**Kick-off: robot vacuum and mop for the self-emptying dock**

We sell home appliances online under our own brand, and buyers of our self-emptying dock need a robot to go with it. We want a round floor robot that maps rooms by LiDAR, vacuums, mops, and returns to the dock by itself. Plan for 100,000 a year.

The dock is in production and fixes these points:
- two sprung charging pins, 104 mm apart and 69.5 mm above the floor, supplying 19 V
- a suction port at the robot's rear, on the centreline, 30 x 16 mm, centred 20 mm above the floor
- coded 38 kHz infrared beams to steer by

Targets:
- passes under furniture with 110 mm clearance, and turns on the spot between chair legs 360 mm apart
- 3.2 kg at most, without water or dust
- 14.4 V system, rated 40 W, 5,000 Pa suction
- an hour of cleaning at the 40 W rating
- at least 0.25 m/s on hard floor
- 300 ml of dust and 200 ml of water
- crosses carpet edges and floor trims of 5 mm
- stops at stairs, and senses furniture at a push of 5 N or less

It travels by courier in a single carton, so it must survive a 0.8 m drop in its packaging. Most returns in this trade are for hair jams and worn parts. The customer must be able to clean and change the brushes and the mop without tools, and change the battery with a screwdriver. The pack needs UN 38.3 papers. The appliance must pass IEC 60335-2-2.

It will sell at about 250 euros, so the factory cost must stay under 90.

The maker is an injection moulder with its own assembly line. Its moulds take three side actions at most. Assembly is by hand, and motors, optics and cells have to be bought.

The designer's answer:

**What the dock decides**

The suction port sits low at the rear, so I start there. A dust bin lifted out through the deck would need a hatch about 150 mm wide and a second duct back to the port. A bin that slides out rearward carries the port in its own wall. It takes most of the room behind y = 60 mm (x is left, y is rear, z is up from the floor). The dust chamber has about 9,200 mm² of floor. That gives 9,200 x 29.6 = 272 ml under the filter and some 77 ml beside it. Water fills the room around the chamber, except for a dry bay at the front right.

The pump could stand in the chassis, but then a wet coupling would part every time the bin comes out. I put it in the bin, where it needs just two electrical contacts across the joint.

The scanner needs a clear view. Set wholly over the bin, its motor, which hangs down to z = 51, would have to clear the bin's 66 mm top. That lifts the robot by 15 mm to 112, over the limit. Ahead of the bin, 65 mm in front of centre, the turret ends at 97. A screwed cap on three posts takes knocks for the scanner. Each post hides about 6 degrees of view.

**Wheels beside a roller**

To turn on the spot, the axle has to run through the centre. The roller lies right behind it, at y = 24. A motor in line with the wheel would start at x = 94 and reach x = 63 before any gearbox, but the roller's tunnel already begins at 72. A vertical slide fails too: 40 mm of guide plus 25 mm of stroke is 65, and there are 53 between the wheel platform and the top shell. So each wheel hangs on a trailing arm. The motor lies on the arm's pivot, ahead of the tyre, and the gears run back along the arm for 55.5 mm. The wheel drops 24.8 mm.

A 66 mm wheel at 0.3 m/s turns at 87 rpm. A cheap brushed 370 motor runs at 5,200, so I need 60:1: three stages of 14:40 at module 0.5, then 12:31 at module 0.7. Driving on carpet with a wet mop takes roughly 7 N. The pair gives 2 x 0.15 / 0.033 = 9 N continuously. At the 0.55 N m peak the last gear sees 0.55 / 0.01085 = 51 N on a 5 mm face, about 48 MPa at the tooth root with a form factor of 0.3. The stage before it carries 0.55 x 12 / 31 / 0.01 = 21 N on a 2.6 mm face at module 0.5, about 55 MPa. Acetal bears that only briefly, so the controller limits the current. The axle runs in two sintered bushes 16.6 mm apart. With half the robot on one wheel, the inner one carries 14 x 24.5 / 16.6 = 21 N.

A tension spring pulls a mast on each arm. Its rate is 0.52 N/mm. Riding, it is stretched by 29 mm to 15 N, and 15 x 26.4 / 55.5 gives 7 N at the wheel. The wheels carry more than that, so the arms rest on their upper stops and the robot doesn't bob. A hanging wheel still pushes with about 5 N.

**Keeping the nose down**

The caster is in front and the water behind, so a full tank tries to lift the nose. The caster's well already fills the place where the battery would help most. Three plain steel plates over the well weigh 88 x 36 x 9 mm less their cut-outs, or 216 g. They give 0.216 x 9.81 x 105 = 223 N mm, against roughly 340 from 300 g of water. More steel would eat into the mass limit. In a 50 g carton impact they pull 106 N on two 16 mm screws.

**Dirt, air and water**

The roller module swings on two stubs and lies on the floor by its own weight. Felt strips stop it on the floor, at a height where the blades press 0.7 mm into it. A brushed 385 motor drives the roller at 1,200 rpm through 8.2:1. Its 0.06 N m is 3 N at the blade tips; I expect about half of that on carpet. A sintered bush carries the driven end and a 683 ball bearing the other. The guard snaps off by two finger catches and the roller lifts out.

A soft bellows joins the moving housing to a fixed throat, and the bin closes on a foam gasket there. Filtered air crosses over the roller in a flat duct to a bought 30 W, 5 kPa blower, then leaves through foam and the left grille.

One side brush reaches 55 mm past the body at the front right, where the wall sensor looks. A second gearmotor is money I don't have, so a soft cap closes the left seat. The mop's cloth stands 1 mm below the wheels' plane, so a flat floor presses on it, and two studs in soft sleeves hold the plate.

**Touch and edges**

The bumper floats on two pegs in kite-shaped windows and gives 3.5 mm rearward and, aslant, 2.2 to each side. Two stainless leaf springs return it, with about 3.2 N at the point where the switches trip. Three infrared sensors look down at the rim. The front one is 41 mm ahead of the caster's contact point; at 0.3 m/s, 50 ms of reaction and the braking use about 25.

**How it is made**

At 100,000 a year steel moulds pay for themselves, and moulding is the maker's trade. Shells, ducts and the roller's housing are ABS, with walls of about 1.8 to 2.5 mm and 0.6 degrees of draft on many of the deep ones. The top shell needs a slide for each grille; the bumper and the roller housing use all three side actions. Wheel gear cases are glass-filled nylon, because they hold pins and bushes in line. The bin is smoked polycarbonate, so the owner sees the levels. Gears are acetal, and tyres are TPE moulded over their hubs. Foam, felt and rubber are die-cut, axles and caster pins cold-headed, springs and contacts stamped or coiled.

The scanner, motors, blower, pump and pack are bought. Moulding my own wheel gears, with one compound gear used five times, should cost less than two bought gearmotors.

**Wires and assembly**

Everything plugs into one main board in the nose. The four leads to the top lie in loops of at least 160 mm, so the shell can be held open while they are plugged in. None of their plugs fits another's socket, so the scanner's 5 V can't reach the dock receivers' 3.3 V line.

Arms and roller module are built first. The chassis takes caster, sensors, weights and brush drive, then the modules from above, the wheel hoods over them, and blower, ducts and board. The bin slides in, and the top goes on with six screws from below. Bumper, battery, roller and mop follow. Four screws free the battery.

**Verdicts**

- Height: met, 97 mm under 110. Width: met, 321 mm over the bumper's bead, between legs 360 apart.
- Mass: met on paper, 2.8 kg against 3.2.
- Dock: met. The contact faces are flat from 67.8 to 71.5 mm and 104 apart, the port's mouth is 30 x 16 mm and centred at 20, and 19 V is enough to charge the pack to 16.8. Homing on the beams is to be tested.
- 40 W: to be tested. The blower takes 30 and the shafts of roller and wheels another 10 at full load, before losses, so thick carpet will exceed it. The controller then slows the blower to hold 40 W, which costs suction there and misses the 5,000 Pa. The blower must take less power, or the brief must allow less suction on such carpet; that is still to be decided.
- Suction: missed on thick carpet, as above. Elsewhere the blower is rated 5,000 Pa; leakage at the mouth is to be tested. Nothing is left for it, so if the mouth falls short, seals or blower must change.
- Run time: met on paper, 14.4 x 3.2 / 40 = 69 minutes from a new pack. At 87% of its capacity just the hour is left; after how many charges has to come from the cells' data.
- Speed: met, 0.30 m/s against 0.25.
- Dust: to be tested, about 350 ml gross against 300, but only 272 under the filter. If too little settles beside it in the test, the filter must sit 3 mm higher. Water: met, about 300 ml against 200.
- 5 mm trims: to be tested. With 4.3 N on it, the caster needs about 6.6 N to climb one, and the mop drags with about 3. For a moment that is slightly more than the drive's continuous 9, though well within its peak. The caster's swivel clears the trim by only 0.5 mm. The mop plate's underside is 3.8 mm above the floor, so a square front edge could catch on a narrow trim; its front edges therefore slope up to 5.3 mm. The 4 mm cloth and its tapes under them still hang lower, as the bin's underside is only 8 mm up, so the test must show that they squeeze over the trim. Even with the cloth pressed flat, the tail must rise by more than 2 mm; if the drive can't lift it, the mop's mount must give upward, for which room must be made under the bin. Wet tyres are the other doubt.
- Stairs: missed in reverse, to be tested otherwise. Nothing looks down at the rear, so in reverse only a dropped wheel stops it. The chassis must get a floor sensor at each rear corner, beside the bin. The left one's place under the exhaust duct, two more sockets on the main board and the leads past the wheel hoods have to be worked out. In reverse the controller keeps to 0.1 m/s and is to brake over 20 mm, because the tail then hangs over the stair. That tips the robot with about 3.2 kg x 0.25 m/s² x 40 mm = 32 N mm, against some 120 from 1 N on the caster; the balance is to be tested. Just after reversing, the caster still points forward and leaves the front sensor only 21 mm, short of the 25 that 0.3 m/s needs. Until it has swung round, the controller keeps to 0.2 m/s, which takes 0.2 x 50 + 10 x (0.2 / 0.3)² = 14 mm.
- Bumper force: to be tested, as the switches and friction add to the springs' 3.2 N and may take 1.8 at most. The bumper's rim stands 3 mm above the rear one, level with the 80.5 mm panel, which would otherwise meet some furniture first. Missed for furniture whose underside is 80.5 to 97 mm up: it passes over the bumper and meets the turret, which has no switch. The turret's cap must give on springs, clear of the scanner, and trip one below 5 N; how it can do so in the 2.4 mm that are free round the scanner's head has to be worked out.
- Carton drop and IEC 60335-2-2: to be tested. The carton isn't designed yet; its padding must keep a 0.8 m drop to the 50 g above. UN 38.3: to come with the bought pack.
- Care without tools, and battery by screwdriver: met, as guard, side brush and mop come off by hand and the pack by four screws. Hair jams and wear are to be tested.
- Cost: not costed. Quotes for the bought parts, moulding and assembly must add up to less than 90 euros before release. Brushed motors, moulded gears, one side brush and plain steel weights serve it.

The weak spots are my own trades. With a full bin and no mop I estimate only about 1 N on the caster, so the controller must start below 107 / (3.2 x 40) = 0.8 m/s². Its 11 mm radius and the 5.5 mm of room under its swivel rule out tall door sills. The third gear pin has only 0.3 mm of straight hole in the lid, so the case holds it almost alone; its bending at stall is to be tested. Alone, it sees 51 x 6.1 / 0.785 = 396 MPa, near the yield of the soft pin drawn, so a hardened one must replace it. Charging at 0.6 A takes over five hours.

**Stairs behind, furniture overhead**

The model that follows has neither the rear floor sensors nor a turret cap that gives. Both hold up its release.

design.py (build123d, millimetres) builds the pieces and their assembly, and ends with product, the parts list, where each made piece names the folder of its shop programs. Its other words: bodies: what moves as one, the first standing still; joins: how the copies of a body hold; joints: a tree, each at 0 in the pose drawn; stops: copies that meet at the end of a range; couples: gears, screws, belts and cables; followers: pushed along until they touch; springs: their two ends; cables: drawn only; order: each copy with the way it comes from, and how far; show: about six seconds of the product at work; bends: pressed aside as the other moves; limbs: a latch, tab or flap that bends as part of its piece; yearly: how many are made in a year; spec: the ratings, loads, sizes and flows of such a product; drives: what moves each axis. Part 1 of 4:

FILE: design.py
"""Round LiDAR robot vacuum and mop, 320 mm across, with a rear bin for a self-emptying dock.

The shells are drawn in the robot's own frame: x to its left, y to its rear, z up from the floor that it
drives on."""

from functools import cache
from math import acos, asin, atan2, cos, degrees, hypot, pi, radians, sin, sqrt, tan

from build123d import *


# ---------------------------------------------------------------- sizes
SHELL_WALL, WALL, THIN_WALL, RIB = 2.5, 2, 1.8, 1.4
FINE, SEAT = 0.6, 0.55  # degrees of draft: on walls and ribs, and in seats that grip
GAP = 0.3  # between mouldings

BODY_R, HEIGHT = 159, 97
BELLY, FLAT_R, RAMP_R, RAMP_TOP = 8, 98, 143, 14
FLOOR = BELLY + WALL
LEVEL, FLANGE_R = 18.5, 147.5  # the chassis's inner flange and wheel platforms
SKIRT, SHELL_TOP, RIM_TOP, DECK = 22, 74, 77.5, 78
SHELL, SKIN = SHELL_TOP - SHELL_WALL, DECK - SHELL_WALL  # undersides of the top shell and of its skin
SEAM_TOP_Y, SEAM_LOW_Y = 8.5, 20  # the slanted edge of the rear skirt
NOSE_TOP_Y, NOSE_LOW_Y = -4.5, 8  # and of the bumper
POSTS = [(61.5, -112), (-61.5, -112), (85, -22), (-69.5, -25.5), (120, 60), (-120, 60)]
POST_TOP, POST_SOCKET = 64, 1.6  # the top shell's bosses drop into sockets on the posts

PILOT, CLEAR, BOSS = 2.0, 2.9, 5.4  # for 2.6 mm thread-forming screws
SMALL_PILOT, SMALL_CLEAR, SMALL_BOSS = 1.7, 2.5, 4.8  # for 2.2 mm ones
PIN_SEAT = 1.98  # for pressed 2 mm pins
LEAD_IN = 0.4  # chamfer of bores and seats
DIRECTOR = (0.7, 0.4)  # width and height of the ridge that melts in an ultrasonic weld

STRIP_R, STRIP_TOP, BUMPER_FOOT = 148, 16.2, 20
BUMPER_TOP = DECK + SHELL_WALL  # level with the top panel, so that furniture meets the bumper first
BUMPER_TRAVEL, LIP_R = 3.5, 151
BUMPER_SCREWS = [(155, 9.6), (155, 29.3), (155, 53.9), (153.5, 60.5), (155, 81.7)]  # radius, degrees off the nose
BUMPER_BOSS = (18.5, 27)
GUIDE, GUIDE_D, BUMPER_SWAY = (148.5, -8), 4, 2.2  # the pegs, and how far they give to each side
BUMPER_SHOES, SHOE_R = (15.3, 90.5), 149.8  # degrees off the nose of the ribs that ride on the chassis's tabs
WINDOW_W, WINDOW_Z, PANE = 51, (34, 62), (25, 23)
SIDE_WINDOW = [(-110, 59, 4), (-98, 32, 4), (-2, 32, 4), (-17, 59, 4)]  # y, z, corner
VENT_ROWS, VENT_PITCH = 7, 5.6
LEAF_ANGLE, LEAF_R, LEAF_T, LEAF_LENGTH, LEAF_TOP = 12, 144.2, 0.3, 35, 39
BUMP_ANGLE, STRIKER_R, STRIKER_GAP, BUMP_SWITCH_Z = BUMPER_SCREWS[1][1], 152.3, 0.3, 19  # the switches face outward, each at a flat on a screw boss

CLIFFS = [(148.3, 0), (147.5, 72.5), (147.5, -72.5)]
LENS, LENS_DEPTH, POD_Z = (21, 5.6), 9, (RAMP_TOP, 23.4)  # the pods end level with the bumper's strip
LENS_T, BAFFLE = 1.2, 2.8  # the window, and the black wall between emitter and receiver
EYES = [(141, 0), (142.6, -55)]  # holders of the front and the wall sensor
EYE_Z = 49

CASTER, CASTER_WELL, CASTER_ROOF = (0, -117.5), 47, 30
CASTER_D, CASTER_W, TRAIL, CASTER_TURN = 22, 18, 10, 15
BRUSH, DISH_TOP, BRUSH_REACH, BRUSH_TURN = (-93, -93), 15.5, 84, 159
BRUSH_EARS, BRUSH_EAR_Z = [(-80, -107.5), (-72, -78.8)], 25
SPEAKER, RATING_LABEL, CARE_LABEL = (-42, -97), (-23.5, -53.5), (27.5, -54)
BATTERY_SCREWS = [(3, -26), (-53, -26), (8, -84), (-36, -84)]
BATTERY, BATTERY_SEAT, BATTERY_ROOF, BATTERY_SOCKET_Z, BATTERY_PAD_T = (-26.5, -55), 12, 50, 49.6, 1.5
SOCKET_EARS, SOCKET_EAR_T = [(-40, 10.5), (-40, -10.5)], 1.5  # of the battery's connector, from the well's centre
WEIGHT_X, WEIGHT_Y, WEIGHT_Z, WEIGHT_T, WEIGHT_PLATES = 44, (-123, -87), 41, 3, 3  # steel plates that keep the caster down against a full tank
WEIGHT_SCREWS = [(32, -110), (-32, -110)]

PIVOT_Y, PIVOT_Z, CASE_X = -55, 32.5, 112
DROP, SWING = 26, 26.5  # degrees below level when the wheel hangs, and its travel
WHEEL_D, WHEEL_W, RIM_D, LUGS = 66, 17.3, 56, 18
RIM_KEYS, RIM_KEY = 18, (2.4, 1.2, 7)  # width, height and length of the keys under the tyre
PINION, SPUR, MODULE = 14, 40, 0.5
LAST_PINION, AXLE_TEETH, LAST_MODULE = 12, 31, 0.7
STAGE = MODULE * (PINION + SPUR) / 2
ARM = 3 * STAGE + LAST_MODULE * (LAST_PINION + AXLE_TEETH) / 2
FIRST_LEVEL, LEVEL_STEP, FACE = 2.1, 3, 2.6  # the gears step outward, stage by stage
CASE_SPLIT, CASE_W, SLEEVE_D = 13, 18, 27.6
AXLE_D, HUB_SEAT_D, BUSH_LENGTH, WHEEL_SHAFT, ROLLER_SHAFT, SHAFT_FLAT = 5, 4.6, 3, 2, 2.3, 0.4
CASE_EARS = [(12, 15.2), (66.5, 11)]
MAST, MAST_W, SPRING_X, SPRING_POST_Y, SPRING_PEG = 29, 8, 121, 12, 4
HOOD_ROOF, HOOD_WALL = 53, 2.3
HOOD_SCREWS, HOOD_SEAT = [(86, -5.5), (102, 41), (136.8, 0)], 23.5
COVER_SCREWS, COVER_SEAT = [(87, -31.5), (74, -63)], 16.5
DROP_SWITCH = (CASE_X + 1.2, -49.3)
PLUNGER_OFFSET, SWITCH_HOLES, SWITCH_T, SWITCH_PEG = 3.5, 6.5, 5.8, 1.9
PLUNGER_OUT, PLUNGER_TRAVEL = 3.2, 3  # it switches at 0.8; the bumper presses it by up to 2.75, a mast by 1.5

ROLLER_Y, ROLLER_Z, ROLLER_D, CORE_D = 24, 23, 41, 17
FELT_T = 2  # when the felts meet the floor, the blades press 0.7 into it
CORE_X = (-67, 63)
TUNNEL_X, TUNNEL_R = 70, 21
GUARD_X, GUARD_Y, MOUTH_X, MOUTH_Y = 84, (-1.2, 56), 70, (4, 43.5)
LATCH_X = (33, 53)
FLOAT_Y, FLOAT_Z, FLOAT, STUB_D, STUB_END = -14, 15.8, 7.5, 5, 87
IDLER_ANGLE, TRAIN_ANGLE = 80, 18
END_SCREWS = [(22.5, 7.5), (-21, 11)]  # forward and up from the roller's axis
LID_SCREWS = [(14, 39), (-12.5, 12), (15, 9.3)]
GEARBOX_DEPTH, BLADE_SLANT, BLADE_SEAT, BLADE_T = 9, 8, 5.8, 1
SPOUT_X, SPOUT_Z, INLET_Z = 30, (26, 38), (22, 36)  # the air passage in the housing, and in throat and bin
SPOUT_END, THROAT_X, THROAT_Y, THROAT_Z = 50, 42.5, (56.15, 58.45), (17, 68.8)
BACKING_X, BACKING_Y, BACKING_Z = 37.6, 53.5, (20.5, 45)  # the posts in front of the throat's edges
BIN_GASKET_T, BIN_GASKET_W, BIN_GASKET_ROOM = 3, 3, 2.1
OUTLET_X, OUTLET_Z = 29.5, (53.4, 61)  # the bin's clean air outlet

BLOWER, BLOWER_D, BLOWER_Z, BLOWER_H = (42.5, -40), 60, 20, 28
BLOWER_EARS, BLOWER_EAR_R = (90, 155, 290), 34
BLOWER_TURN, BLOWER_MOUTH, MOUTH_W = 163, (-18.5, -33), 21  # its mouth points rearward, past the roller's left end
EXHAUST_Z, EXHAUST_SCREWS, EXHAUST_END, EXHAUST_W = (29.4, 68.4), [(56, -5.4), (120, 30)], (151.8, 106.5), 35  # it ends behind the left grille
DUCT_Z, DUCT_SCREWS = (50, 62), [(19, -9), (BLOWER[0], -74)]
BOARD_Z, BOARD_T = 54, 1.6
BOARD_SCREWS = [(49, -122), (-49, -122), (49, -85), (-49, -85)]
BOARD_X, BOARD_FRONT, BOARD_STEP, BOARD_REAR = 55, -129, (16, -78), -40
BOARD_OUTLINE = [(-BOARD_X, BOARD_FRONT, 3), (BOARD_X, BOARD_FRONT, 3), (BOARD_X, BOARD_STEP[1], 3), (*BOARD_STEP, 3), (BOARD_STEP[0], BOARD_REAR, 3), (-BOARD_X, BOARD_REAR, 1)]
SOCKETS = {  # on the main board's edges: x, y, and the degrees from +x that the mouth faces
    **{name: (x, BOARD_FRONT, 270) for name, x in (("left cliff", 39.5), ("left bump", 30.5), ("nose cliff", 21), ("front eye", 10.5), ("speaker", 1), ("right bump", -7),
                                                    ("wall eye", -16.5), ("right cliff", -27.5), ("side brush", -38.5))},
    **{name: (x, BOARD_REAR, 90) for name, x in (("right drop", -50), ("keys", -41.2), ("charge", -30.2), ("roller", -19.4), ("pump", -10), ("dock eyes", 8))},
    "left wheel": (BOARD_X, -97, 0), "lidar": (BOARD_STEP[0], -62, 0), "left drop": (41.5, BOARD_STEP[1], 90), "blower": (28, BOARD_STEP[1], 90),
    "right wheel": (-BOARD_X, -73, 180), "battery": (-BOARD_X, BATTERY[1] - 1, 180),
}

LIDAR, TURRET_D, RING_D = (0, -65), 65, 77
LIDAR_EARS, LIDAR_EAR_Z = [(30, -93), (-30, -93), (17, -29), (-17, -29)], 64
TURRET_SCREWS = [(42, -65), (-42, -65), (0, -107)]
PANEL_W, PANEL_Y, PANEL_PEGS = 94, (-112, 101), [(30, -12), (-30, -12), (0, 84)]
SKIN_R, SKIN_PEGS = 147, [(110, 10), (-110, 10)]
KEYS, KEY_SIZE, KEY_BOARD_Z, KEY_PITCH, KEY_SCREW_PITCH = (-84, -63), (38, 15), 64.4, 19, 46
CONTACT_X, CONTACT_W, BAND = 52, 16, 67.6
WIRE_X, WIRE_D, WIRE_CLIPS = 48, 1.6, (75, 95, 115)  # the charging leads over the bin
DOCK_BOARD, DOCK_BOARD_Y, DOCK_SCREWS = (54, 20), 134, [(12, -6), (-12, -6)]  # under the top shell's rear edge
DOCK_EYE_X, DOCK_SLOT = 20, (8, 3.2)  # its two beacon receivers, and their slots in the rear band
HOLD_DOWNS, RAIL_X, RAIL_R = [(82, 66, 124), (114, 73, 98)], (100.6, 103.2), 152.6  # x and both ends of the ribs over the tank's cover; the rails under the bin

BIN_Y, BIN_X, BIN_FRONT_X, BIN_TOP, BIN_STEP, BIN_WALL = 60, 125, 88, 64, (100, 19), 2.4
CHAMBER_X, CHAMBER_Y, CHAMBER_R = 74, 134, 40
LID_Y, LID_Z = 64.8, 62.7  # the bin lid's hinge
LID_EDGE, LEDGE_EDGE, LEDGE_Z, LID_SEAL_T = -3.8, -7.3, (58.7, 60.2), 2  # the lid and the ledge under it, from the chamber's outline
LID_PROP_X, LID_RIBS, LID_TAB_ANGLE, LID_TAB_Z = 36.2, (72, 82, 96, 110), 60, (66.05, 67.35)
LID_CATCH_Y, LID_CATCH_Z, LID_CATCH_W, LID_CATCH_BEND = 124.8, 51.5, 10, 4.5
FILTER_X, FILTER_Y, FILTER_Z, FILTER_PEG = 56, (67, 112), 40, (57.8, 89)
PORT_X, PORT_Z, PORT_Y = 15, (14, 28), 157
SUMP_X, SUMP_Y, SUMP_T = 24, (137, 148), 1.6  # the channel under the port that joins the tank's two halves
LATCH_Y, LATCH_Z, LATCH_TRAVEL = 149.4, 44, 4
FILL, FILL_D, PUMP, NOZZLE = (97, 88), 16, (-86.5, 84), (-82.5, 66)
PUMP_PORTS, PUMP_H, TANK_WALL, HOSE_Z = (-4, 4), 36, (92, 95.2), 60.1
PUMP_STUDS, PUMP_STUD_Z = (-78, -84), 52
MOP_R, MOP_X, MOP_Y, MOP_STUDS = 153, 128, (35, 61), [(85, 110), (-85, 110)]
MOP_PITCH, MOP_ROWS, CHANNEL_W = 64, (NOZZLE[1], 74, 82), 3  # the branching channels on the mop plate
MOP_HOLES = [(k * MOP_PITCH, MOP_ROWS[2]) for k in (-1.5, -0.5, 0.5, 1.5)]
CLOTH_T, CLOTH_TOP, TAPE_T, MOP_SEAM_Y = 4, 3, 0.4, 105


# ---------------------------------------------------------------- sketches and features
def polar(r, angle, at=(0, 0)):
    return at[0] + r * cos(radians(angle)), at[1] + r * sin(radians(angle))


def off_nose(r, angle):
    """A point at radius r, so many degrees to the left of the nose."""
    return polar(r, angle - 90)


def paired(points):
    return [(side * x, y) for side in (1, -1) for x, y in points]


def discs(d, *centres):
    with BuildSketch() as sketch:
        with Locations(*(centres or [(0, 0)])):
            Circle(d / 2)
    return sketch.sketch


def rect(x0, x1, y0, y1, r=0):
    with BuildSketch() as sketch:
        with Locations(((x0 + x1) / 2, (y0 + y1) / 2)):
            RectangleRounded(abs(x1 - x0), abs(y1 - y0), r) if r else Rectangle(abs(x1 - x0), abs(y1 - y0))
    return sketch.sketch


def outline(*corners):
    """A polygon of corners (x, y) or (x, y, radius)."""
    points = [c[:2] for c in corners]
    clockwise = sum(a[0] * b[1] - a[1] * b[0] for a, b in zip(points, points[1:] + points[:1])) < 0
    with BuildSketch() as sketch:
        Polygon(*(points[::-1] if clockwise else points), align=None)
        for x, y, r in (c for c in corners if len(c) == 3):
            fillet(sketch.vertices().sort_by_distance((x, y, 0))[0], r)
    return sketch.sketch


def bar(a, b, width):
    """A round-ended slot between the centres a and b."""
    with BuildSketch() as sketch:
        with Locations(((a[0] + b[0]) / 2, (a[1] + b[1]) / 2)):
            SlotCenterToCenter(hypot(b[0] - a[0], b[1] - a[1]), width, rotation=degrees(atan2(b[1] - a[1], b[0] - a[0])))
    return sketch.sketch


def web(a, b, width):
    """A square-ended strip from a to b."""
    return rect(0, hypot(b[0] - a[0], b[1] - a[1]), -width / 2, width / 2).moved(Pos(*a) * Rot(0, 0, degrees(atan2(b[1] - a[1], b[0] - a[0]))))


def stadium(length, width):
    return bar(((width - length) / 2, 0), ((length - width) / 2, 0), width)


def sector(r0, r1, a0, a1):
    """Part of a ring about the robot's centre, in degrees off the nose."""
    with BuildSketch() as sketch:
        with BuildLine():
            inner, outer = (CenterArc((0, 0), r, a0 - 90, a1 - a0) for r in (r0, r1))
            Line(inner @ 0, outer @ 0)
            Line(inner @ 1, outer @ 1)
        make_face()
    return sketch.sketch


def grown(shape, by):
    with BuildSketch() as sketch:
        add(shape)
        offset(amount=by, kind=Kind.INTERSECTION)
    return sketch.sketch


def both(shape):
    """A sketch and its mirror image on the robot's other side."""
    with BuildSketch() as sketch:
        add(shape)
        mirror(about=Plane.YZ)
    return sketch.sketch


def on_rim(r, angle):
    """A place at radius r, with its -y pointing outward."""
    return Rot(0, 0, angle) * Pos(0, -r)


def prism(shape, start, end, taper=FINE, along="z"):
    """The sketch extruded from start to end, drafted so that it narrows toward the end. Along x it is drawn in (y, z), along y in (x, z)."""
    plane, sign = {"x": (Plane.YZ, 1), "y": (Plane.XZ, -1), "z": (Plane.XY, 1)}[along]
    base, way, solids = plane.offset(sign * start), plane.z_dir * sign * (end - start), []
    for face in shape.faces():
        solid = Solid.extrude(base * face, way)
        walls = [f for f in solid.faces() if abs(f.normal_at().dot(plane.z_dir)) < 0.5]
        solids.append(solid.draft(walls, Plane(base.origin, z_dir=way), taper) if taper else solid)
    return solids[0] if len(solids) == 1 else Compound(solids)


def pad(shape, start, end, taper=FINE, along="z"):
    add(prism(shape, start, end, taper, along))


def pocket(shape, start, end, taper=FINE, along="z"):
    add(prism(shape, start, end, taper, along), mode=Mode.SUBTRACT)


def cut(*solids):
    add(list(solids), mode=Mode.SUBTRACT)


def spun(*profile, at=(0, 0)):
    """The profile (r, z) revolved about an upright axis; its seam lies off the main planes."""
    with BuildPart() as part:
        revolve(Plane.XZ * outline(*profile), Axis.Z)
    return Pos(*at) * Rot(0, 0, 83) * part.part.solid()


def screw_bosses(centres, foot, top, small=False, depth=6.8):
    """Bosses with blind pilot holes for thread-forming screws that come in at the top."""
    boss, pilot = (SMALL_BOSS, SMALL_PILOT) if small else (BOSS, PILOT)
    pad(discs(boss + 2 * abs(top - foot) * tan(radians(FINE)), *centres), foot, top)
    pocket(discs(pilot, *centres), top, top + (depth if foot > top else -depth), 0)


def lead_in(d, centres, mouth, way):
    """Chamfers on bores whose mouths lie at this height and that run on in the way +1 or -1."""
    pocket(discs(d + 2 * LEAD_IN, *centres), mouth, mouth + way * LEAD_IN, 45)


def ramped_rib(x, section, thickness=THIN_WALL):
    """A rib under the top shell, drafted on both sides, with this outline in (y, z)."""
    return prism(outline(*section), x - 3, x + 3, 0, "x") & prism(rect(x - thickness / 2, x + thickness / 2, 0, 170), SHELL, 60, 1)


def director(seam, z, way):
    """The energy director along a seam, which seam(width) gives as a sketch; it stands out from z in the way +1 or -1."""
    width, height = DIRECTOR
    pad(seam(width), z, z + way * height, 35)


def teeth(count, module, shift):
    """Involute spur teeth, 20 degrees, 0.1 of backlash a pair; one tooth lies on +x."""
    pitch = count * module / 2
    base, root, tip = pitch * cos(radians(20)), pitch - module * (1.25 - shift), pitch + module * (1 + shift)
    involute = lambda r: degrees(tan(acos(base / r)) - acos(base / r))
    thickness = module * (pi / 2 + 2 * shift * tan(radians(20))) - 0.05
    half = lambda r: degrees(thickness / 2 / pitch) + involute(pitch) - involute(r)
    foot = max(base, root)
    flank = (foot, 0.6 * foot + 0.4 * tip, tip)
    edges = []
    for angle in (360 * k / count for k in range(count)):
        rise, fall = ([polar(r, angle + side * half(r)) for r in flank] for side in (-1, 1))
        gap = [polar(root, angle + half(foot)), polar(root, angle + 360 / count - half(foot))]
        edges += [Edge.make_three_point_arc(*rise), Edge.make_line(rise[2], fall[2]), Edge.make_three_point_arc(*fall[::-1]), Edge.make_line(*gap)]
        if root < foot:
            edges += [Edge.make_line(fall[0], gap[0]), Edge.make_line(gap[1], polar(foot, angle + 360 / count - half(foot)))]
    return Sketch([Face(Wire(edges))])


def meshed(turn, count, next_count, heading=0):
    """How far the next gear, which lies toward heading, is turned so that its teeth fall in this one's gaps."""
    return heading + 180 + 180 / next_count - (turn - heading) * count / next_count


def mirrored(shape, about):
    with BuildPart() as part:
        add(shape)
        mirror(about=about, mode=Mode.REPLACE)
    return part.part


# ---------------------------------------------------------------- the underside
@cache
def under_belly(lift=0.0, dishes=True):
    """All that lies under the belly: flat, then a ramp and a rim, with a dish at each side brush seat."""
    with BuildPart() as part:
        add(spun((0, -5), (170, -5), (170, SKIRT + 11), (154, 17), (RAMP_R, RAMP_TOP), (FLAT_R, BELLY), (0, BELLY)))
        for centre in paired([BRUSH]) if dishes else []:
            add(spun((0, 0), (44, 0), (20, DISH_TOP, 20), (0, DISH_TOP), at=centre))
    return Pos(0, 0, lift) * part.part.solid()


def wheel_cover_plan():
    return outline((92, -27), (68, -27, 12), (68, -66, 4), (92, -73, 40), (113, -69, 10), (124, -73.5), (131, -62), (131, -48), (111.2, -48), (111.2, -39.4), (92, -39.4))


def wheel_slot_plan():
    return outline((92.3, 34, 2), (112.6, 34, 2), (112.6, 15.5), (130.8, 15.5, 2), (130.8, -62), (122, -69), (92.3, -67))


def battery_cover_plan():
    return (rect(-64, 15, -94, -21, 2) & discs(2 * FLAT_R - 2)) - discs(CASTER_WELL + 4, CASTER)


def bay_plan(by=0.0):
    """The bin's outline, open to the rear."""
    corners = [(BIN_FRONT_X + by / 6, BIN_Y - by), (BIN_X + by, BIN_Y + 12 - 0.74 * by), (BIN_X + by, 175)]
    return outline(*corners, *((-x, y) for x, y in corners[::-1]))


STOP_PEG = (42, BELLY + SHELL_WALL + 9.85)  # y, z of the pegs that end the roller housing's float
LEAF_SCREW, LEAF_PEG, LEAF_PEG_D = (-4, 7 - LEAF_R), (-4, 14.5 - LEAF_R), 2
SOCKET_SCREWS = [(BATTERY[0] + x, BATTERY[1] + y) for x, y in SOCKET_EARS]
BLOWER_SCREWS = [polar(BLOWER_EAR_R, a, BLOWER) for a in BLOWER_EARS]


def leaf_place(side):
    return Rot(0, 0, side * LEAF_ANGLE)


def on_leaves(x, y):
    return [tuple((leaf_place(side) * Pos(side * x, y)).position)[:2] for side in (1, -1)]


def bump_place(side):
    """The face of a bump switch, from which its plunger stands out."""
    return on_rim(STRIKER_R - STRIKER_GAP - PLUNGER_OUT, side * BUMP_ANGLE)


def guide_window():
    """A kite about a guide peg: the bumper gives rearward and aslant, and its springs centre it again in the V."""
    with BuildSketch() as sketch:
        add(outline((0, 0), (BUMPER_SWAY, BUMPER_SWAY), (0, BUMPER_TRAVEL + 0.1), (-BUMPER_SWAY, BUMPER_SWAY)).moved(Pos(*GUIDE)))
        offset(amount=GUIDE_D / 2 + 0.02)
    return sketch.sketch


def rail_shelf_plan(by=0.0):
    return discs(2 * (RAIL_R + by)) & both(rect(BIN_STEP[0] + 0.5 - by, 170, 0, 170))


def backing_plan():
    """Two angles on the bulkhead, which take the bin's push on the throat."""
    return both(rect(BACKING_X, THROAT_X + 2.9, BACKING_Y, THROAT_Y[1] + 0.1) - rect(0, THROAT_X + 0.4, THROAT_Y[0] - 0.05, 70))


def switch_pegs(x, y, facing):
    """The two fixing holes of a microswitch whose plunger stands at (x, y) and faces -y; facing -1 turns it over."""
    return [(x - facing * PLUNGER_OFFSET + k * SWITCH_HOLES / 2, y + 5) for k in (1, -1)]


def battery_well_plan():
    return rect(-35.6, 35.6, -19.6, 19.6, 2).moved(Pos(*BATTERY))


def chassis_floor():
    """The belly with its rear rim, and the flange that the bumper's strip slides under."""
    rear = discs(2 * BODY_R) & (both(rect(BIN_X + 0.4, 170, SEAM_LOW_Y, 170)) + rect(-170, 170, SEAM_LOW_Y, 72))
    with BuildPart() as part:
        pad(discs(2 * RAMP_R - 0.4) + rear, BELLY - 1, SKIRT, 0)
        pad(rail_shelf_plan() & rect(-170, 170, 70, 170), BELLY - 1, BIN_STEP[1] - 0.2, 0)
        add(under_belly(SHELL_WALL), mode=Mode.INTERSECT)
        pad(discs(2 * RAMP_R - 0.4) - discs(2 * RAMP_R - 4), RAMP_TOP - 1, LEVEL, 0)
        pad((discs(2 * FLANGE_R) - discs(2 * RAMP_R - 2) - both(sector(FLANGE_R - 0.9, 150, 58, 64))) & rect(-170, 170, -170, SEAM_LOW_Y + 1), LEVEL - WALL, LEVEL, 0)
        pad(discs(31, *paired([BRUSH])), RAMP_TOP - 1, LEVEL, 0)
        pad(both(outline((65.8, -24.8, 13), (65.8, -68, 5), (92, -75.4), (125, -75.8), (133.2, -62.5), (133.2, 18, 3), (115, 18), (115, 37, 3), (90, 37, 3), (90, -24.8))), BELLY - 1, LEVEL)  # wheel platforms
    return part.part


def chassis_wells():
    """The battery's well, the caster's well with its socket, and the speaker's seat, all still solid."""
    with BuildPart() as part:
        pad(grown(battery_cover_plan(), WALL + GAP), BELLY - 1, BATTERY_SEAT + WALL)
        pad(grown(battery_well_plan(), SHELL_WALL), BATTERY_SEAT, BATTERY_ROOF + SHELL_WALL)
        pad(rect(-50, 6, -47, -45.4), BATTERY_ROOF + SHELL_WALL, BOARD_Z, 0)  # the main board lies on this rib
        pad(discs(BOSS, *BATTERY_SCREWS), BATTERY_SEAT + WALL, BATTERY_SEAT + 7.2)
        pad(discs(CASTER_WELL + 2 * SHELL_WALL, CASTER), BELLY - 1, CASTER_ROOF + SHELL_WALL)
        pad(discs(8.4, CASTER), CASTER_ROOF + SHELL_WALL, 42)
        pad(discs(19, SPEAKER), BELLY - 1, 15)
        pocket(discs(4.3, CASTER), 42, CASTER_ROOF - 1, 0)
        pocket(rect(-68, -55.9, BATTERY[1] - 7, BATTERY[1] + 7), BATTERY_ROOF + SHELL_WALL, BATTERY_SOCKET_Z, 0)  # seat of the battery's connector
    return part.part


def chassis_bay():
    """The bulkhead and side walls of the bin's bay, notched for the throat and the pump's contacts, and the bin's rails, which reach past its centre of mass."""
    with BuildPart() as part:
        pad((bay_plan(3.4) - bay_plan(0.4)) & rect(-170, 170, 0, 88), BELLY - 1, BIN_TOP + WALL)
        pad(both(rect(*RAIL_X, 63.5, 170)) & bay_plan(1) & discs(2 * RAIL_R - 1), BELLY - 1, BIN_STEP[1] - 0.2)
        pocket(rect(-THROAT_X - 1, THROAT_X + 1, 55, 62), BIN_TOP + WALL, THROAT_Z[0])
        pad(backing_plan(), *BACKING_Z)
        pocket(rect(PUMP_STUDS[1] - 3.2, PUMP_STUDS[0] + 3.2, 55, 62), BIN_TOP + WALL, PUMP_STUD_Z - 3)
    return part.part


def float_saddles():
    saddle = bar((FLOAT_Y, FLOAT_Z), (FLOAT_Y, LEVEL + 5), STUB_D + 0.4) & rect(-30, 0, 0, LEVEL + 0.1)
    return [prism(saddle, side * 81.5, side * (STUB_END + GAP), 0, "x") for side in (1, -1)]


def chassis_posts():
    """The roller housing's saddles, the top shell's posts and the screw bosses."""
    with BuildPart() as part:
        add(chassis_ribs())
        pad(both(rect(82, 89.4, FLOAT_Y - 4.6, FLOAT_Y + 4.6)), BELLY - 1, LEVEL)
        pad(discs(10.4, *POSTS), BELLY - 1, POST_TOP + POST_SOCKET)
        cut(*float_saddles(), prism(discs(CLEAR, *POSTS), POST_TOP, POST_TOP - 3, 0), prism(discs(BOSS + 1.2, *POSTS), POST_TOP + POST_SOCKET, POST_TOP, 17))
        screw_bosses(paired(HOOD_SCREWS), BELLY - 1, HOOD_SEAT)
        screw_bosses(BRUSH_EARS, BELLY - 1, BRUSH_EAR_Z)
        screw_bosses(DUCT_SCREWS, BELLY - 1, DUCT_Z[0], small=True, depth=5.4)
        screw_bosses(BOARD_SCREWS, BELLY - 1, BOARD_Z, small=True, depth=5.8)
        screw_bosses(on_leaves(*LEAF_SCREW), BELLY - 1, LEAF_TOP, small=True)
        pad(discs(SMALL_BOSS, *on_leaves(*LEAF_PEG)), BELLY - 1, LEAF_TOP)
        pad(discs(LEAF_PEG_D, *on_leaves(*LEAF_PEG)), LEAF_TOP, LEAF_TOP + 1.4, 3)
        screw_bosses(BLOWER_SCREWS, BELLY - 1, BLOWER_Z)
        screw_bosses(EXHAUST_SCREWS, BELLY - 1, EXHAUST_Z[0], small=True, depth=5.4)
        screw_bosses(SOCKET_SCREWS, BELLY - 1, BATTERY_ROOF + SHELL_WALL, small=True, depth=5.8)
        screw_bosses(WEIGHT_SCREWS, BELLY - 1, WEIGHT_Z, depth=7.8)
        pad(discs(BOSS, *paired(COVER_SCREWS)), LEVEL, COVER_SEAT + 7)
    return part.part


WEBS = [((24.4, -117.5), BOARD_SCREWS[0], 36), (BOARD_SCREWS[0], POSTS[0], 36), (BOARD_SCREWS[0], (54, -131.8), 30),  # from, to, top; on both sides
        (POSTS[4], (120, 68), 58), (POSTS[4], EXHAUST_SCREWS[1], 27), ((100, 48), (100, 62), 27), (WEIGHT_SCREWS[0], (24, -112), 30)]
LONE_WEBS = [(BOARD_SCREWS[2], BOARD_SCREWS[0], 44), (BOARD_SCREWS[2], (18, -100.4), 30), (POSTS[3], (6, -25.5), 46), ((-20, -25.5), (-20, -34), 46),
             ((-44, -25.5), (-44, -34), 46), ((0, -76), (0, -93), 30), ((-22, -76), (-15, -98), 30), (DUCT_SCREWS[1], BOARD_SCREWS[2], 44)]


def chassis_ribs():
    """Webs that tie the posts to the wells and walls."""
    webs = WEBS + [((-a[0], a[1]), (-b[0], b[1]), top) for a, b, top in WEBS] + LONE_WEBS
    ties = [prism(leaf_place(side) * rect(side * LEAF_SCREW[0] - 2.9, side * LEAF_SCREW[0] + 2.9, LEAF_SCREW[1], 0.6 - RAMP_R), BELLY - 1, LEAF_TOP - 1.8) for side in (1, -1)]
    return [prism(web(a, b, 2.4), BELLY - 1, top) for a, b, top in webs] + ties


BUFFER, BUFFER_TOP = (52, -144.05), 22  # outer front corner of the blocks that the bumper bottoms on


def chassis_rim():
    """What stands on the flange: walls, sensor holders and pods, the tabs that guide the bumper, and pegs."""
    with BuildPart() as part:
        pad(sector(RAMP_R - 1.6, RAMP_R + 0.6, -24.5, 24.5), LEVEL, LEAF_TOP - 1.8)
        pad(both(leaf_place(1) * rect(1.4, 3.4, -LEAF_R - 0.05, -RAMP_R)), LEVEL, LEAF_TOP - 1.8)  # each leaf spring's knee bears on one
        pad(both(sector(144.2, 147.2, 79, 85.2) + sector(144.2, 147.2, 89.8, 98)), LEVEL, SHELL - 0.2)
        for r, angle in EYES:
            pad(on_rim(r, angle) * rect(-13.4, 13.4, -2.4, 0), LEVEL, EYE_Z + 3)
            pocket(on_rim(r, angle) * rect(-10.6, 10.6, -4, 2), EYE_Z + 3, EYE_Z - LENS[1] / 2)
        pods = Sketch([on_rim(*cliff) * stadium(LENS[0] + 3, LENS[1] + 3) for cliff in CLIFFS])
        pad(pods, LEVEL - 1, POD_Z[0])
        pad(pods, LEVEL - 1, POD_Z[1] - 0.4)
        pad(both(sector(146, 153.6, 13, 22) + rect(145, 154.8, -13, 8, 1.5)), LEVEL - WALL, LEVEL, 0)
        pad(both(rect(BUFFER[0] - 3, BUFFER[0], BUFFER[1], BUFFER[1] + 8)), LEVEL - WALL, BUFFER_TOP, 0)
        pad(both(bump_place(1) * rect(-8.6, 1.2, 3.4, 6.6)), LEVEL, BUMP_SWITCH_Z, 0)
        pad(both(bump_place(1) * discs(SWITCH_PEG, *switch_pegs(0, 0, 1))), BUMP_SWITCH_Z, BUMP_SWITCH_Z + 3, 0)
        pad(both(rect(131, 133, PIVOT_Y - 2.8, PIVOT_Y + 2.8)), LEVEL, PIVOT_Z - 3.2)  # keep the arms' outer journals up
    return part.part


@cache
def make_chassis():
    lenses = lambda by: Sketch([on_rim(*cliff) * stadium(LENS[0] + by, LENS[1] + by) for cliff in CLIFFS])
    cover_seat = grown(wheel_cover_plan(), GAP)
    cover_seat += rect(90, 95, -45, cover_seat.bounding_box().max.Y)  # it opens into the wheel's slot
    with BuildPart() as part:
        add([chassis_floor(), chassis_wells(), chassis_bay(), chassis_posts()])
        cut(under_belly())
        add(chassis_rim())
        # Seats of the covers, and the wells
        cut(prism(both(cover_seat), BELLY - 1, COVER_SEAT), prism(grown(battery_cover_plan(), GAP), BELLY - 1, BATTERY_SEAT),
            prism(discs(CASTER_WELL, CASTER), BELLY - 1, CASTER_ROOF), prism(discs(6.8, *POSTS), BELLY - 1, POST_TOP - WALL),
            prism(discs(16, SPEAKER), 15, 11.5), prism(lenses(0.1), POD_Z[1], POD_Z[0] + 1))
        # Openings for the wheels, the roller, the bin, the side brush, the speaker and the cliff sensors
        cut(prism(both(wheel_slot_plan()), BELLY - 1, LEVEL), prism(battery_well_plan(), BATTERY_SEAT, BATTERY_ROOF),
            prism(rect(-GUARD_X - 0.6, GUARD_X + 0.6, GUARD_Y[0] - 1.2, GUARD_Y[1] + 0.8, 1), BELLY - 1, FLOOR + 1, 0),
            prism(bay_plan(0.4) - rail_shelf_plan(), BELLY - 1, SKIRT + 1, 0), prism(both(guide_window()), LEVEL - WALL, LEVEL, 0),
            prism(discs(23, (-BRUSH[0], BRUSH[1])) + discs(12, BRUSH), DISH_TOP - 1, LEVEL + 1, 0), prism(discs(8.5, SPEAKER), BELLY - 1, 15, 0),
            prism(lenses(-1.4), POD_Z[0] + 1, POD_Z[0], 0),
            prism(discs(SMALL_PILOT, *BATTERY_SCREWS), BATTERY_SEAT, BATTERY_SEAT + 5.8, 0), prism(discs(SMALL_PILOT, *paired(COVER_SCREWS)), COVER_SEAT, COVER_SEAT + 5.6, 0))
        # The groove round the side brush's seat, and the flat over the roller's gear case
        pocket(discs(26.6, BRUSH) - discs(24, BRUSH), DISH_TOP - 0.5, DISH_TOP + 0.6, 0)
        pocket(rect(-91.4, -GUARD_X, 13, 29), BELLY - 1, BELLY + 0.5, 0)
        # Blank seats for floor contacts, beside the caster
        seat = rect(27, 53, -126, -105.5, 5)
        cut(prism(both(outline((26, -104.4, 6), (54.1, -104.4, 6), (54.1, -146), (14, -146), (26, -128, 30))) & discs(2 * RAMP_R), BELLY, LEVEL, 0) & under_belly(0.4, False))
        cut(prism(both(seat - grown(seat, -1)), BELLY, LEVEL, 0) & under_belly(1.1, False))
    return part.part


@cache
def make_left_wheel_cover():
    with BuildPart() as part:
        pad(wheel_cover_plan(), BELLY - 1, COVER_SEAT, 0)
        add(under_belly(1.6), mode=Mode.INTERSECT)
        pad(discs(7.4, *COVER_SCREWS) & grown(wheel_cover_plan(), -0.2), BELLY - 1, COVER_SEAT)
        pad(rect(78, 79.4, -60, -34) + rect(86, 87.4, -62, -38) + rect(78, 128, -60, -58.4) + rect(78, 110, -52, -50.4), BELLY - 1, COVER_SEAT)
        cut(under_belly())
        pocket(discs(5, *COVER_SCREWS), BELLY - 1, COVER_SEAT - 1.8)
        pocket(discs(SMALL_CLEAR, *COVER_SCREWS), COVER_SEAT, BELLY, 0)
    return part.part


def make_right_wheel_cover():
    return mirrored(make_left_wheel_cover(), Plane.YZ)


def rating_label_plan():
    return rect(-35.5, 35.5, -22, 22, 4)


def make_battery_cover():
    plan = battery_cover_plan()
    with BuildPart() as part:
        pad(plan, BELLY, BATTERY_SEAT)
        pocket(grown(plan, -1.6), BATTERY_SEAT, FLOOR)
        pad(discs(7.6, *BATTERY_SCREWS), FLOOR, BATTERY_SEAT, 0)
        pad(rect(-58, 6, -46.6, -45.4) + rect(-58, 6, -64.6, -63.4), FLOOR, BATTERY_SEAT, 0)
        pocket(discs(5, *BATTERY_SCREWS), BELLY, BATTERY_SEAT - 1.6, 0)
        pocket(discs(SMALL_CLEAR, *BATTERY_SCREWS), BELLY, BATTERY_SEAT, 0)
        pocket(grown(rating_label_plan(), 0.3).moved(Pos(*RATING_LABEL)), BELLY, BELLY + 0.3, 0)
    return part.part


def make_nose_weight():
    return sheet(rect(-WEIGHT_X, WEIGHT_X, *WEIGHT_Y, 3) - bar(CASTER, (0, WEIGHT_Y[0]), 10) - discs(3, *WEIGHT_SCREWS), WEIGHT_T)


def make_blanking_cap():
    """A soft bung in the seat that has no side brush."""
    with BuildPart() as part:
        add(spun((0, 0), (11.4, 0), (11.8, 0.4), (11.8, 2.4), (11.2, 3), (9.6, 3), (9.6, 2), (0, 2)))
    return part.part


def sheet(shape, thickness):
    with BuildPart() as part:
        extrude(shape, thickness)
    return part.part


def make_care_label():
    return sheet(rect(-11.5, 11.5, -24, 24, 3), 0.2)


def make_rating_label():
    return sheet(rating_label_plan(), 0.2)


def make_seal_label():
    return sheet(discs(7.5), 0.2)


# ---------------------------------------------------------------- bumper
LEAN = 1  # the side wall leans in by this much from its foot to the rim
BUMPER_HOLES = [off_nose(r, side * angle) for side in (1, -1) for r, angle in BUMPER_SCREWS]


def side_wall(by=0.0):
    """The cone of the robot's side, or one so much larger."""
    return spun((0, BUMPER_FOOT), (BODY_R + by, BUMPER_FOOT), (BODY_R - LEAN + by, RIM_TOP), (0, RIM_TOP))


def behind(top_y, low_y, low_z):
    """All that lies behind a slanted seam."""
    return prism(outline((top_y, RIM_TOP), (top_y, 90), (180, 90), (180, 0), (low_y, 0), (low_y, low_z)), -180, 180, 0, "x")


def bumper_mouth(rear):
    """The inside of the bumper's two ends runs out straight, so that it leaves the mould rearward."""
    x, lean = BODY_R - SHELL_WALL + 0.27 + rear * tan(radians(3)), LEAN / (RIM_TOP - BUMPER_FOOT)
    section = outline((-x - 20 * lean, 0), (x + 20 * lean, 0), (x - 80 * lean, 100), (80 * lean - x, 100))
    return prism(section, rear, -15, 3, "y") & prism(rect(-170, 170, -20, 70), BUMPER_FOOT - 1, SHELL_TOP + GAP, 0)


def front_window_plan(by=0.0):
    return rect(-WINDOW_W / 2 - by, WINDOW_W / 2 + by, WINDOW_Z[0] - by, WINDOW_Z[1] + by, 6 + by)

@cache
def make_bumper():
    with BuildPart() as part:
        # Wall with its rubbing bead and its top lip
        add(spun((BODY_R - SHELL_WALL, BUMPER_FOOT), (160.4, BUMPER_FOOT), (160.3, 24.6, 1), (BODY_R - 0.1, 26), (BODY_R - LEAN, BUMPER_TOP, 1.2), (BODY_R - LEAN - 2.2, BUMPER_TOP),
                 (BODY_R - LEAN - 2.4, RIM_TOP - 0.3), (LIP_R, RIM_TOP - 0.9),
                 (LIP_R, SHELL_TOP + 0.5), (BODY_R - LEAN - SHELL_WALL, SHELL_TOP + GAP)))
        cut(behind(NOSE_TOP_Y, NOSE_LOW_Y, BUMPER_FOOT), bumper_mouth(12))
        strip_room = prism(discs(340) - discs(2 * BODY_R - 2 * WALL - 0.2), 0, BUMPER_FOOT, 0)
        for side in (1, -1):
            for r, angle in BUMPER_SCREWS:
                boss = discs(SMALL_BOSS + 0.2) + rect(-1.6, 1.6, 0, r - 157.6)
                if angle == BUMP_ANGLE:
                    boss += rect(-3.6, 3.6, r - STRIKER_R - 1.6, r - STRIKER_R)
                add(prism(on_rim(r, side * angle) * boss, BUMPER_BOSS[1], BUMPER_BOSS[0]) - strip_room)
            # The chassis's tabs run between these ribs and the strip
            for angle in BUMPER_SHOES:
                add(prism(on_rim(SHOE_R, side * angle) * rect(-1, 1, SHOE_R - 157.6, 0), BUMPER_BOSS[1], LEVEL + 0.2) - strip_room)
        pocket(discs(SMALL_PILOT, *BUMPER_HOLES), BUMPER_BOSS[0], BUMPER_BOSS[1] - 2, 0)
        pocket(front_window_plan(), -170, -150, 0, "y")
        cut(side_opening())
    return part.part


def side_opening(by=0.0, taper=0):
    """The wall sensor's window, on the robot's right."""
    plan = outline(*SIDE_WINDOW)
    return prism(grown(plan, by) if by else plan, -104, -170, taper, "x")


def make_front_window():
    """A pane in a sunken surround."""
    pane = rect(-PANE[0] / 2, PANE[0] / 2, -PANE[1] / 2, PANE[1] / 2, 2).moved(Pos(0, sum(WINDOW_Z) / 2))
    with BuildPart() as part:
        add(prism(pane, -170, -150, 0, "y") & side_wall(-0.2))
        add(prism(front_window_plan(-0.25), -170, -150, 0, "y") & side_wall(-0.7))
        add(prism(front_window_plan(2), -170, -150, 0, "y") & side_wall(-SHELL_WALL - 0.1))
        cut(side_wall(-SHELL_WALL - 1.2))
    return part.part


def make_side_window():
    with BuildPart() as part:
        add(side_opening(0, SEAT) & side_wall(-0.2))
        add(side_opening(2.2, SEAT) & side_wall(-SHELL_WALL - 0.05))
        cut(side_wall(-SHELL_WALL - 1.4))
    return part.part


@cache
def make_bumper_strip():
    with BuildPart() as part:
        add(spun((STRIP_R, RAMP_TOP), (158.3, RAMP_TOP), (159.6, RAMP_TOP + 1.3), (159.5, BUMPER_FOOT), (157.7, BUMPER_FOOT), (157.6, STRIP_TOP), (STRIP_R, STRIP_TOP)))
        pocket(rect(-170, 170, NOSE_LOW_Y, 170), RAMP_TOP, BUMPER_FOOT, 0)
        # Notches round the cliff sensors and the side brush seats
        pocket(outline((-19, -146), (-14, -156.5, 3), (14, -156.5, 3), (19, -146)), RAMP_TOP, STRIP_TOP, 0)
        pocket(both(outline(off_nose(145, 55), off_nose(149.8, 57.5), off_nose(149.8, 63.3), (*off_nose(154.7, 65), 3), (*off_nose(155.8, 71.5), 60), (*off_nose(154.4, 78), 3), off_nose(145, 80.5))), RAMP_TOP, STRIP_TOP, 0)
        pocket(both(bar((BRUSH[0] - BUMPER_SWAY, BRUSH[1] - BUMPER_SWAY), (BRUSH[0], BRUSH[1] - BUMPER_TRAVEL), 32.4)), RAMP_TOP, STRIP_TOP, 0)
        pad(discs(GUIDE_D + 1.6, *paired([GUIDE])), RAMP_TOP, STRIP_TOP, 0)
        pad(discs(7, *BUMPER_HOLES), STRIP_TOP, BUMPER_BOSS[0], 0)
        pad(discs(GUIDE_D, *paired([GUIDE])), STRIP_TOP, LEVEL + 0.6, 0)
        pocket(discs(4.8, *BUMPER_HOLES), RAMP_TOP, STRIP_TOP + 0.3, 1)
        pocket(discs(SMALL_CLEAR, *BUMPER_HOLES), RAMP_TOP, BUMPER_BOSS[0], 0)
    return part.part


LEAF_BEND, LEAF_W, LEAF_FOOT, LEAF_FOOT_LENGTH, LEAF_NECK = 1.6, 8, (-9, 1), 17, 1.5  # inside radius, width of the blade, and the foot's edges, length and neck
LEAF_KNEE, LEAF_SPREAD, LEAF_PRELOAD = 4, 12, 9  # where the blade turns toward the bumper, by how many degrees, and how many more when it is free


def make_left_leaf_spring():
    """A blade with a foot bent over its top edge. Drawn about the robot's centre, with the foot's underside at z = 0."""
    outer, top = -LEAF_R - LEAF_T, -LEAF_BEND - LEAF_NECK
    knee, back_knee = (LEAF_KNEE, outer), (LEAF_KNEE + LEAF_T * tan(radians(LEAF_SPREAD / 2)), -LEAF_R)
    tip = polar(LEAF_LENGTH, -LEAF_SPREAD, knee)
    with BuildPart() as part:
        section = outline((LEAF_FOOT_LENGTH - LEAF_R, 0), (LEAF_FOOT_LENGTH - LEAF_R, LEAF_T), (outer, LEAF_T, LEAF_BEND + LEAF_T), (outer, top), (-LEAF_R, top), (-LEAF_R, 0, LEAF_BEND))
        pad(section, *LEAF_FOOT, 0, "x")
        blade = outline((LEAF_FOOT[0], outer), (*knee, LEAF_BEND), tip, polar(LEAF_T, 90 - LEAF_SPREAD, tip), (*back_knee, LEAF_BEND + LEAF_T), (LEAF_FOOT[0], -LEAF_R))
        pad(blade, top, top - LEAF_W, 0)
        pocket(discs(SMALL_CLEAR, LEAF_SCREW) + discs(LEAF_PEG_D + 0.05, LEAF_PEG), 0, LEAF_T, 0)
    return part.part


def make_right_leaf_spring():
    return mirrored(make_left_leaf_spring(), Plane.YZ)


def tunnel_mouths(by=0.0):
    return both(rect(BAFFLE / 2 - by, 8.4 + by, -1.7 - by, 1.7 + by, 1 + by))


def make_sensor_lens():
    """An infrared-clear window with a boss in each of the holder's tunnels; it looks along -z."""
    with BuildPart() as part:
        pad(stadium(LENS[0] - 0.15, LENS[1] - 0.15), LENS_T, 0, 0)
        pad(tunnel_mouths(-0.15), LENS_T, LENS_T + 0.6, 0)
    return part.part


def make_sensor_holder():
    """Black and opaque, with one tunnel for the emitter and one for the receiver. Its wall is too wide for light to pass under it inside the window."""
    with BuildPart() as part:
        pad(stadium(*LENS), LENS_DEPTH - 0.6, LENS_T)
        pocket(tunnel_mouths(), LENS_DEPTH - 0.6, LENS_T)
    return part.part


SENSOR_BOARD, SMALL_BOARD_T = (21, 7.4), 1


def make_sensor_board():
    return sheet(rect(-SENSOR_BOARD[0] / 2, SENSOR_BOARD[0] / 2, -SENSOR_BOARD[1] / 2, SENSOR_BOARD[1] / 2, 1), SMALL_BOARD_T)


# ---------------------------------------------------------------- top
KEY_SCREWS = [(KEYS[0] + k * KEY_SCREW_PITCH / 2, KEYS[1]) for k in (1, -1)]
KEY_PIPS = [(k * KEY_PITCH / 2, 0) for k in (1, -1)]
KEY_SWITCH_H, KEY_GAP = 3.8, 0.2  # PTS647 tact switch, 0.25 of travel; the pips end over it by the gap
CONTACT_ANGLE = degrees(asin(CONTACT_X / BODY_R))


def bay_opening():
    return prism(rect(-BIN_X - 0.9, BIN_X + 0.9, 60, 200), SKIRT, BAND)


def vent_plan():
    with BuildSketch() as sketch:
        for k in range(VENT_ROWS):
            add(bar((37 - 1.1 * k, 32 + VENT_PITCH * k), (58 - 1.1 * k, 32 + VENT_PITCH * k), 2.6))
    return sketch.sketch


CONTACT_R, CONTACT_SEAT = BODY_R - LEAN + 0.35, 3  # the flat seats on the rear band, and their thickness
APRON_Z = (41, 56)  # lower edges of the wall behind the bumper: all round, and over the eyes and wheel hoods


CONTACT_T, CONTACT_H, CONTACT_GRIP = 0.4, 4.5, CONTACT_SEAT + 0.2
CONTACT_FOOT, CONTACT_FOOT_Z, CONTACT_SCREW, CONTACT_HOLE, CONTACT_HOLE_D = 21, 2.3, (3, 17), (-4, 17), 1.5


def contact_places():
    """The middle of each seat's lower edge; +y points into the robot."""
    return [on_rim(CONTACT_R - CONTACT_SEAT / 2, 180 + side * CONTACT_ANGLE) * Pos(0, 0, BAND - 0.2) for side in (-1, 1)]


def contact_screws():
    return [tuple((place * Pos(*CONTACT_SCREW)).position)[:2] for place in contact_places()]


def dock_screws():
    return [(x, DOCK_BOARD_Y + y) for x, y in DOCK_SCREWS]


CONTACT_BOSS_Z = BAND - 0.2 + CONTACT_FOOT_Z


def top_rib_plan():
    """A grid of ribs, left open over the scanner, the keys, the wheels, the dock board and the contacts."""
    with BuildSketch() as sketch:
        with GridLocations(25, 0, 12, 1):
            Rectangle(RIB, 300)
        with GridLocations(0, 25, 1, 12):
            Rectangle(300, RIB)
        Circle(143.5, mode=Mode.INTERSECT)
        for room in ((-61.8, 61.8, -111.8, -13.2), (-36.8, 36.8, -20, 11.8), (-136.8, -55, -86.8, -38.2), (-11.8, 11.8, 63.2, 150), (-61.8, 61.8, 113.2, 150), (88.2, 136.8, -36.8, 61.8), (-136.8, -88.2, -36.8, 61.8)):
            add(rect(*room), mode=Mode.SUBTRACT)
    return sketch.sketch


@cache
def make_top_shell():
    with BuildPart() as part:
        # Rear skirt and rim, then the plate that the bumper's lip slides on
        add(spun((BODY_R - SHELL_WALL, SKIRT + GAP), (BODY_R, SKIRT + GAP), (BODY_R - LEAN, RIM_TOP, 1.6), (150, RIM_TOP - 0.9), (149, SHELL_TOP), (140, SHELL_TOP), (140, SHELL),
                 (151, SHELL), (151.8, RIM_TOP - 3), (BODY_R - LEAN - SHELL_WALL, RIM_TOP - 2.6)))
        add(behind(SEAM_TOP_Y, SEAM_LOW_Y, SKIRT), mode=Mode.INTERSECT)
        cut(bay_opening())
        pad(discs(296) + sector(140, 151.5, -80, 80), SHELL, SHELL_TOP, 0)
        # The apron behind the bumper, the ribs, and the seats of the charging contacts
        pad(sector(147.6, 150.3, -78, 78), SHELL, APRON_Z[0])
        pocket(sector(145, 153, -5.5, 5.5) + both(sector(145, 153, 49, 67)), APRON_Z[0], APRON_Z[1], 1)
        pad(top_rib_plan(), SHELL, SHELL - 2.5, 0)
        # Ribs that hold the bin down, ramped at the rear, and two that back the throat's upper edge
        low = BIN_TOP + WALL + GAP
        for side in (1, -1):
            for x, front, rear in HOLD_DOWNS:
                add(ramped_rib(side * x, [(front, SHELL), (front + 0.2, low), (rear - 10, low), (rear, SHELL)]))
            add(ramped_rib(side * 25, [(44, SHELL), (48, BIN_TOP + 1), (THROAT_Y[0] - 0.8, BIN_TOP + 1), (THROAT_Y[0] - 0.05, BIN_TOP + WALL), (THROAT_Y[0] - 0.02, SHELL)]))
        pad(rect(-9, 9, LATCH_Y + 5.65, BODY_R - SHELL_WALL), RIM_TOP - 2.5, BAND, 0)  # the latch's tooth bears on this
        # Keepers over the four switches and beside the masts' spring pins, and clips for the leads over the bin
        pad(both(bump_place(1) * rect(-PLUNGER_OFFSET - 1.2, 1.2 - PLUNGER_OFFSET, 0.3, 6.3)), SHELL, BUMP_SWITCH_Z + SWITCH_T + 0.2)
        pad(both(rect(-9, -1, 2.4, 4.2).moved(Pos(*DROP_SWITCH))), SHELL, HOOD_ROOF + THIN_WALL + SWITCH_T + 0.2)
        pad(both(rect(SPRING_X + 4.3, SPRING_X + 6.1, PIVOT_Y - 15, PIVOT_Y + 3)), SHELL, HOOD_ROOF + 3.5)
        for y in WIRE_CLIPS:
            pad(both(rect(WIRE_X - 2.3, WIRE_X + 2.3, y - 2, y + 2) - rect(WIRE_X - WIRE_D / 2, WIRE_X + WIRE_D / 2, 0, 170)), SHELL, BAND - 0.8, 0)
        for y in WIRE_CLIPS[:2]:
            pad(rect(-2.4, 2.4, y - 2, y + 2) - rect(-0.9, 0.9, 0, 170), SHELL, BAND - 0.8, 0)
        for place in contact_places():
            add(place * Rot(-1, 0, 0) * prism(rect(-CONTACT_W / 2 - 0.5, CONTACT_W / 2 + 0.5, -CONTACT_SEAT / 2, CONTACT_SEAT / 2), 0, 7.9, 0))
        screw_bosses(POSTS, SHELL, POST_TOP)
        screw_bosses(LIDAR_EARS, SHELL, LIDAR_EAR_Z)
        screw_bosses(KEY_SCREWS, SHELL, KEY_BOARD_Z + BOARD_T, small=True, depth=5.8)
        pad(discs(SMALL_BOSS, *TURRET_SCREWS), SHELL, SHELL - 3.2)
        pad(discs(SMALL_BOSS, *contact_screws()), SHELL, CONTACT_BOSS_Z, 0)
        pad(discs(SMALL_BOSS, *dock_screws()), SHELL_TOP, SKIN - 0.2, 0)
        pocket(discs(SMALL_PILOT, *TURRET_SCREWS, *contact_screws(), *dock_screws()), SKIN, SHELL - 3.2, 0)
        pocket(both(rect(DOCK_EYE_X - DOCK_SLOT[0] / 2, DOCK_EYE_X + DOCK_SLOT[0] / 2, 150, 160)), BAND, BAND + DOCK_SLOT[1], 1)
        pocket(discs(TURRET_D + 1, LIDAR) + discs(4.2, *SKIN_PEGS) + stadium(KEY_SIZE[0] - 4, KEY_SIZE[1] - 4).moved(Pos(*KEYS)), SHELL, SHELL_TOP, 0)
        cut(prism(vent_plan(), 140, 170, 0, "x"), prism(vent_plan(), -140, -170, 0, "x"))
    return part.part


def panel_plan(by=0.0):
    return bar((0, PANEL_Y[0] + PANEL_W / 2), (0, PANEL_Y[1] - PANEL_W / 2), PANEL_W + 2 * by)


@cache
def make_top_skin():
    with BuildPart() as part:
        add(spun((0, DECK), (136, DECK, 40), (SKIN_R, SHELL_TOP + 1.4), (SKIN_R, SHELL_TOP), (SKIN_R - 5, SHELL_TOP), (135, SKIN), (0, SKIN)))
        # The raised shield round the panel
        shield = outline((57, -129, 56.9), (57, -8, 50), (44, 18), (-44, 18), (-57, -8, 50), (-57, -129, 56.9))
        pad(shield, DECK, DECK + 0.9, 30)
        pocket(panel_plan(0.2), DECK + 1, DECK, 0)
        ribs = [discs(d, (0, 56)) - discs(d - 2 * RIB, (0, 56)) for d in (36, 84, 132)] + [both(rect(x, x + RIB, -y, y)) for x, y in ((72, 40), (100, 40), (120, 40))]
        pad(Sketch(ribs), SKIN, SHELL_TOP, 0)
        pad(discs(4, *SKIN_PEGS), SKIN, SKIN - 3, 0)
        pocket(discs(90.4, LIDAR) + discs(3.2, *PANEL_PEGS) + stadium(KEY_SIZE[0] + 0.5, KEY_SIZE[1] + 0.5).moved(Pos(*KEYS)) + discs(1.6, (-121, KEYS[1])), DECK + 1, SHELL_TOP, 0)
    return part.part


def make_top_panel():
    with BuildPart() as part:
        pad(panel_plan(), DECK, DECK + SHELL_WALL, 0)
        fillet(part.faces().sort_by(Axis.Z)[-1].edges(), 1)
        pad(discs(3, *PANEL_PEGS), DECK, DECK - 2.5, 0)
        pocket(discs(RING_D, LIDAR), DECK, DECK + SHELL_WALL, 0)
    return part.part


CAP_FLANGE, CAP_SKIRT = SHELL_TOP + 1.8, 88


def make_turret_ring():
    with BuildPart() as part:
        add(spun((35.2, CAP_FLANGE), (RING_D / 2 - 0.2, CAP_FLANGE), (RING_D / 2 - 0.25, DECK + 1.8), (37.4, DECK + 1.8), (35.25, DECK + 0.2)))
    return part.part
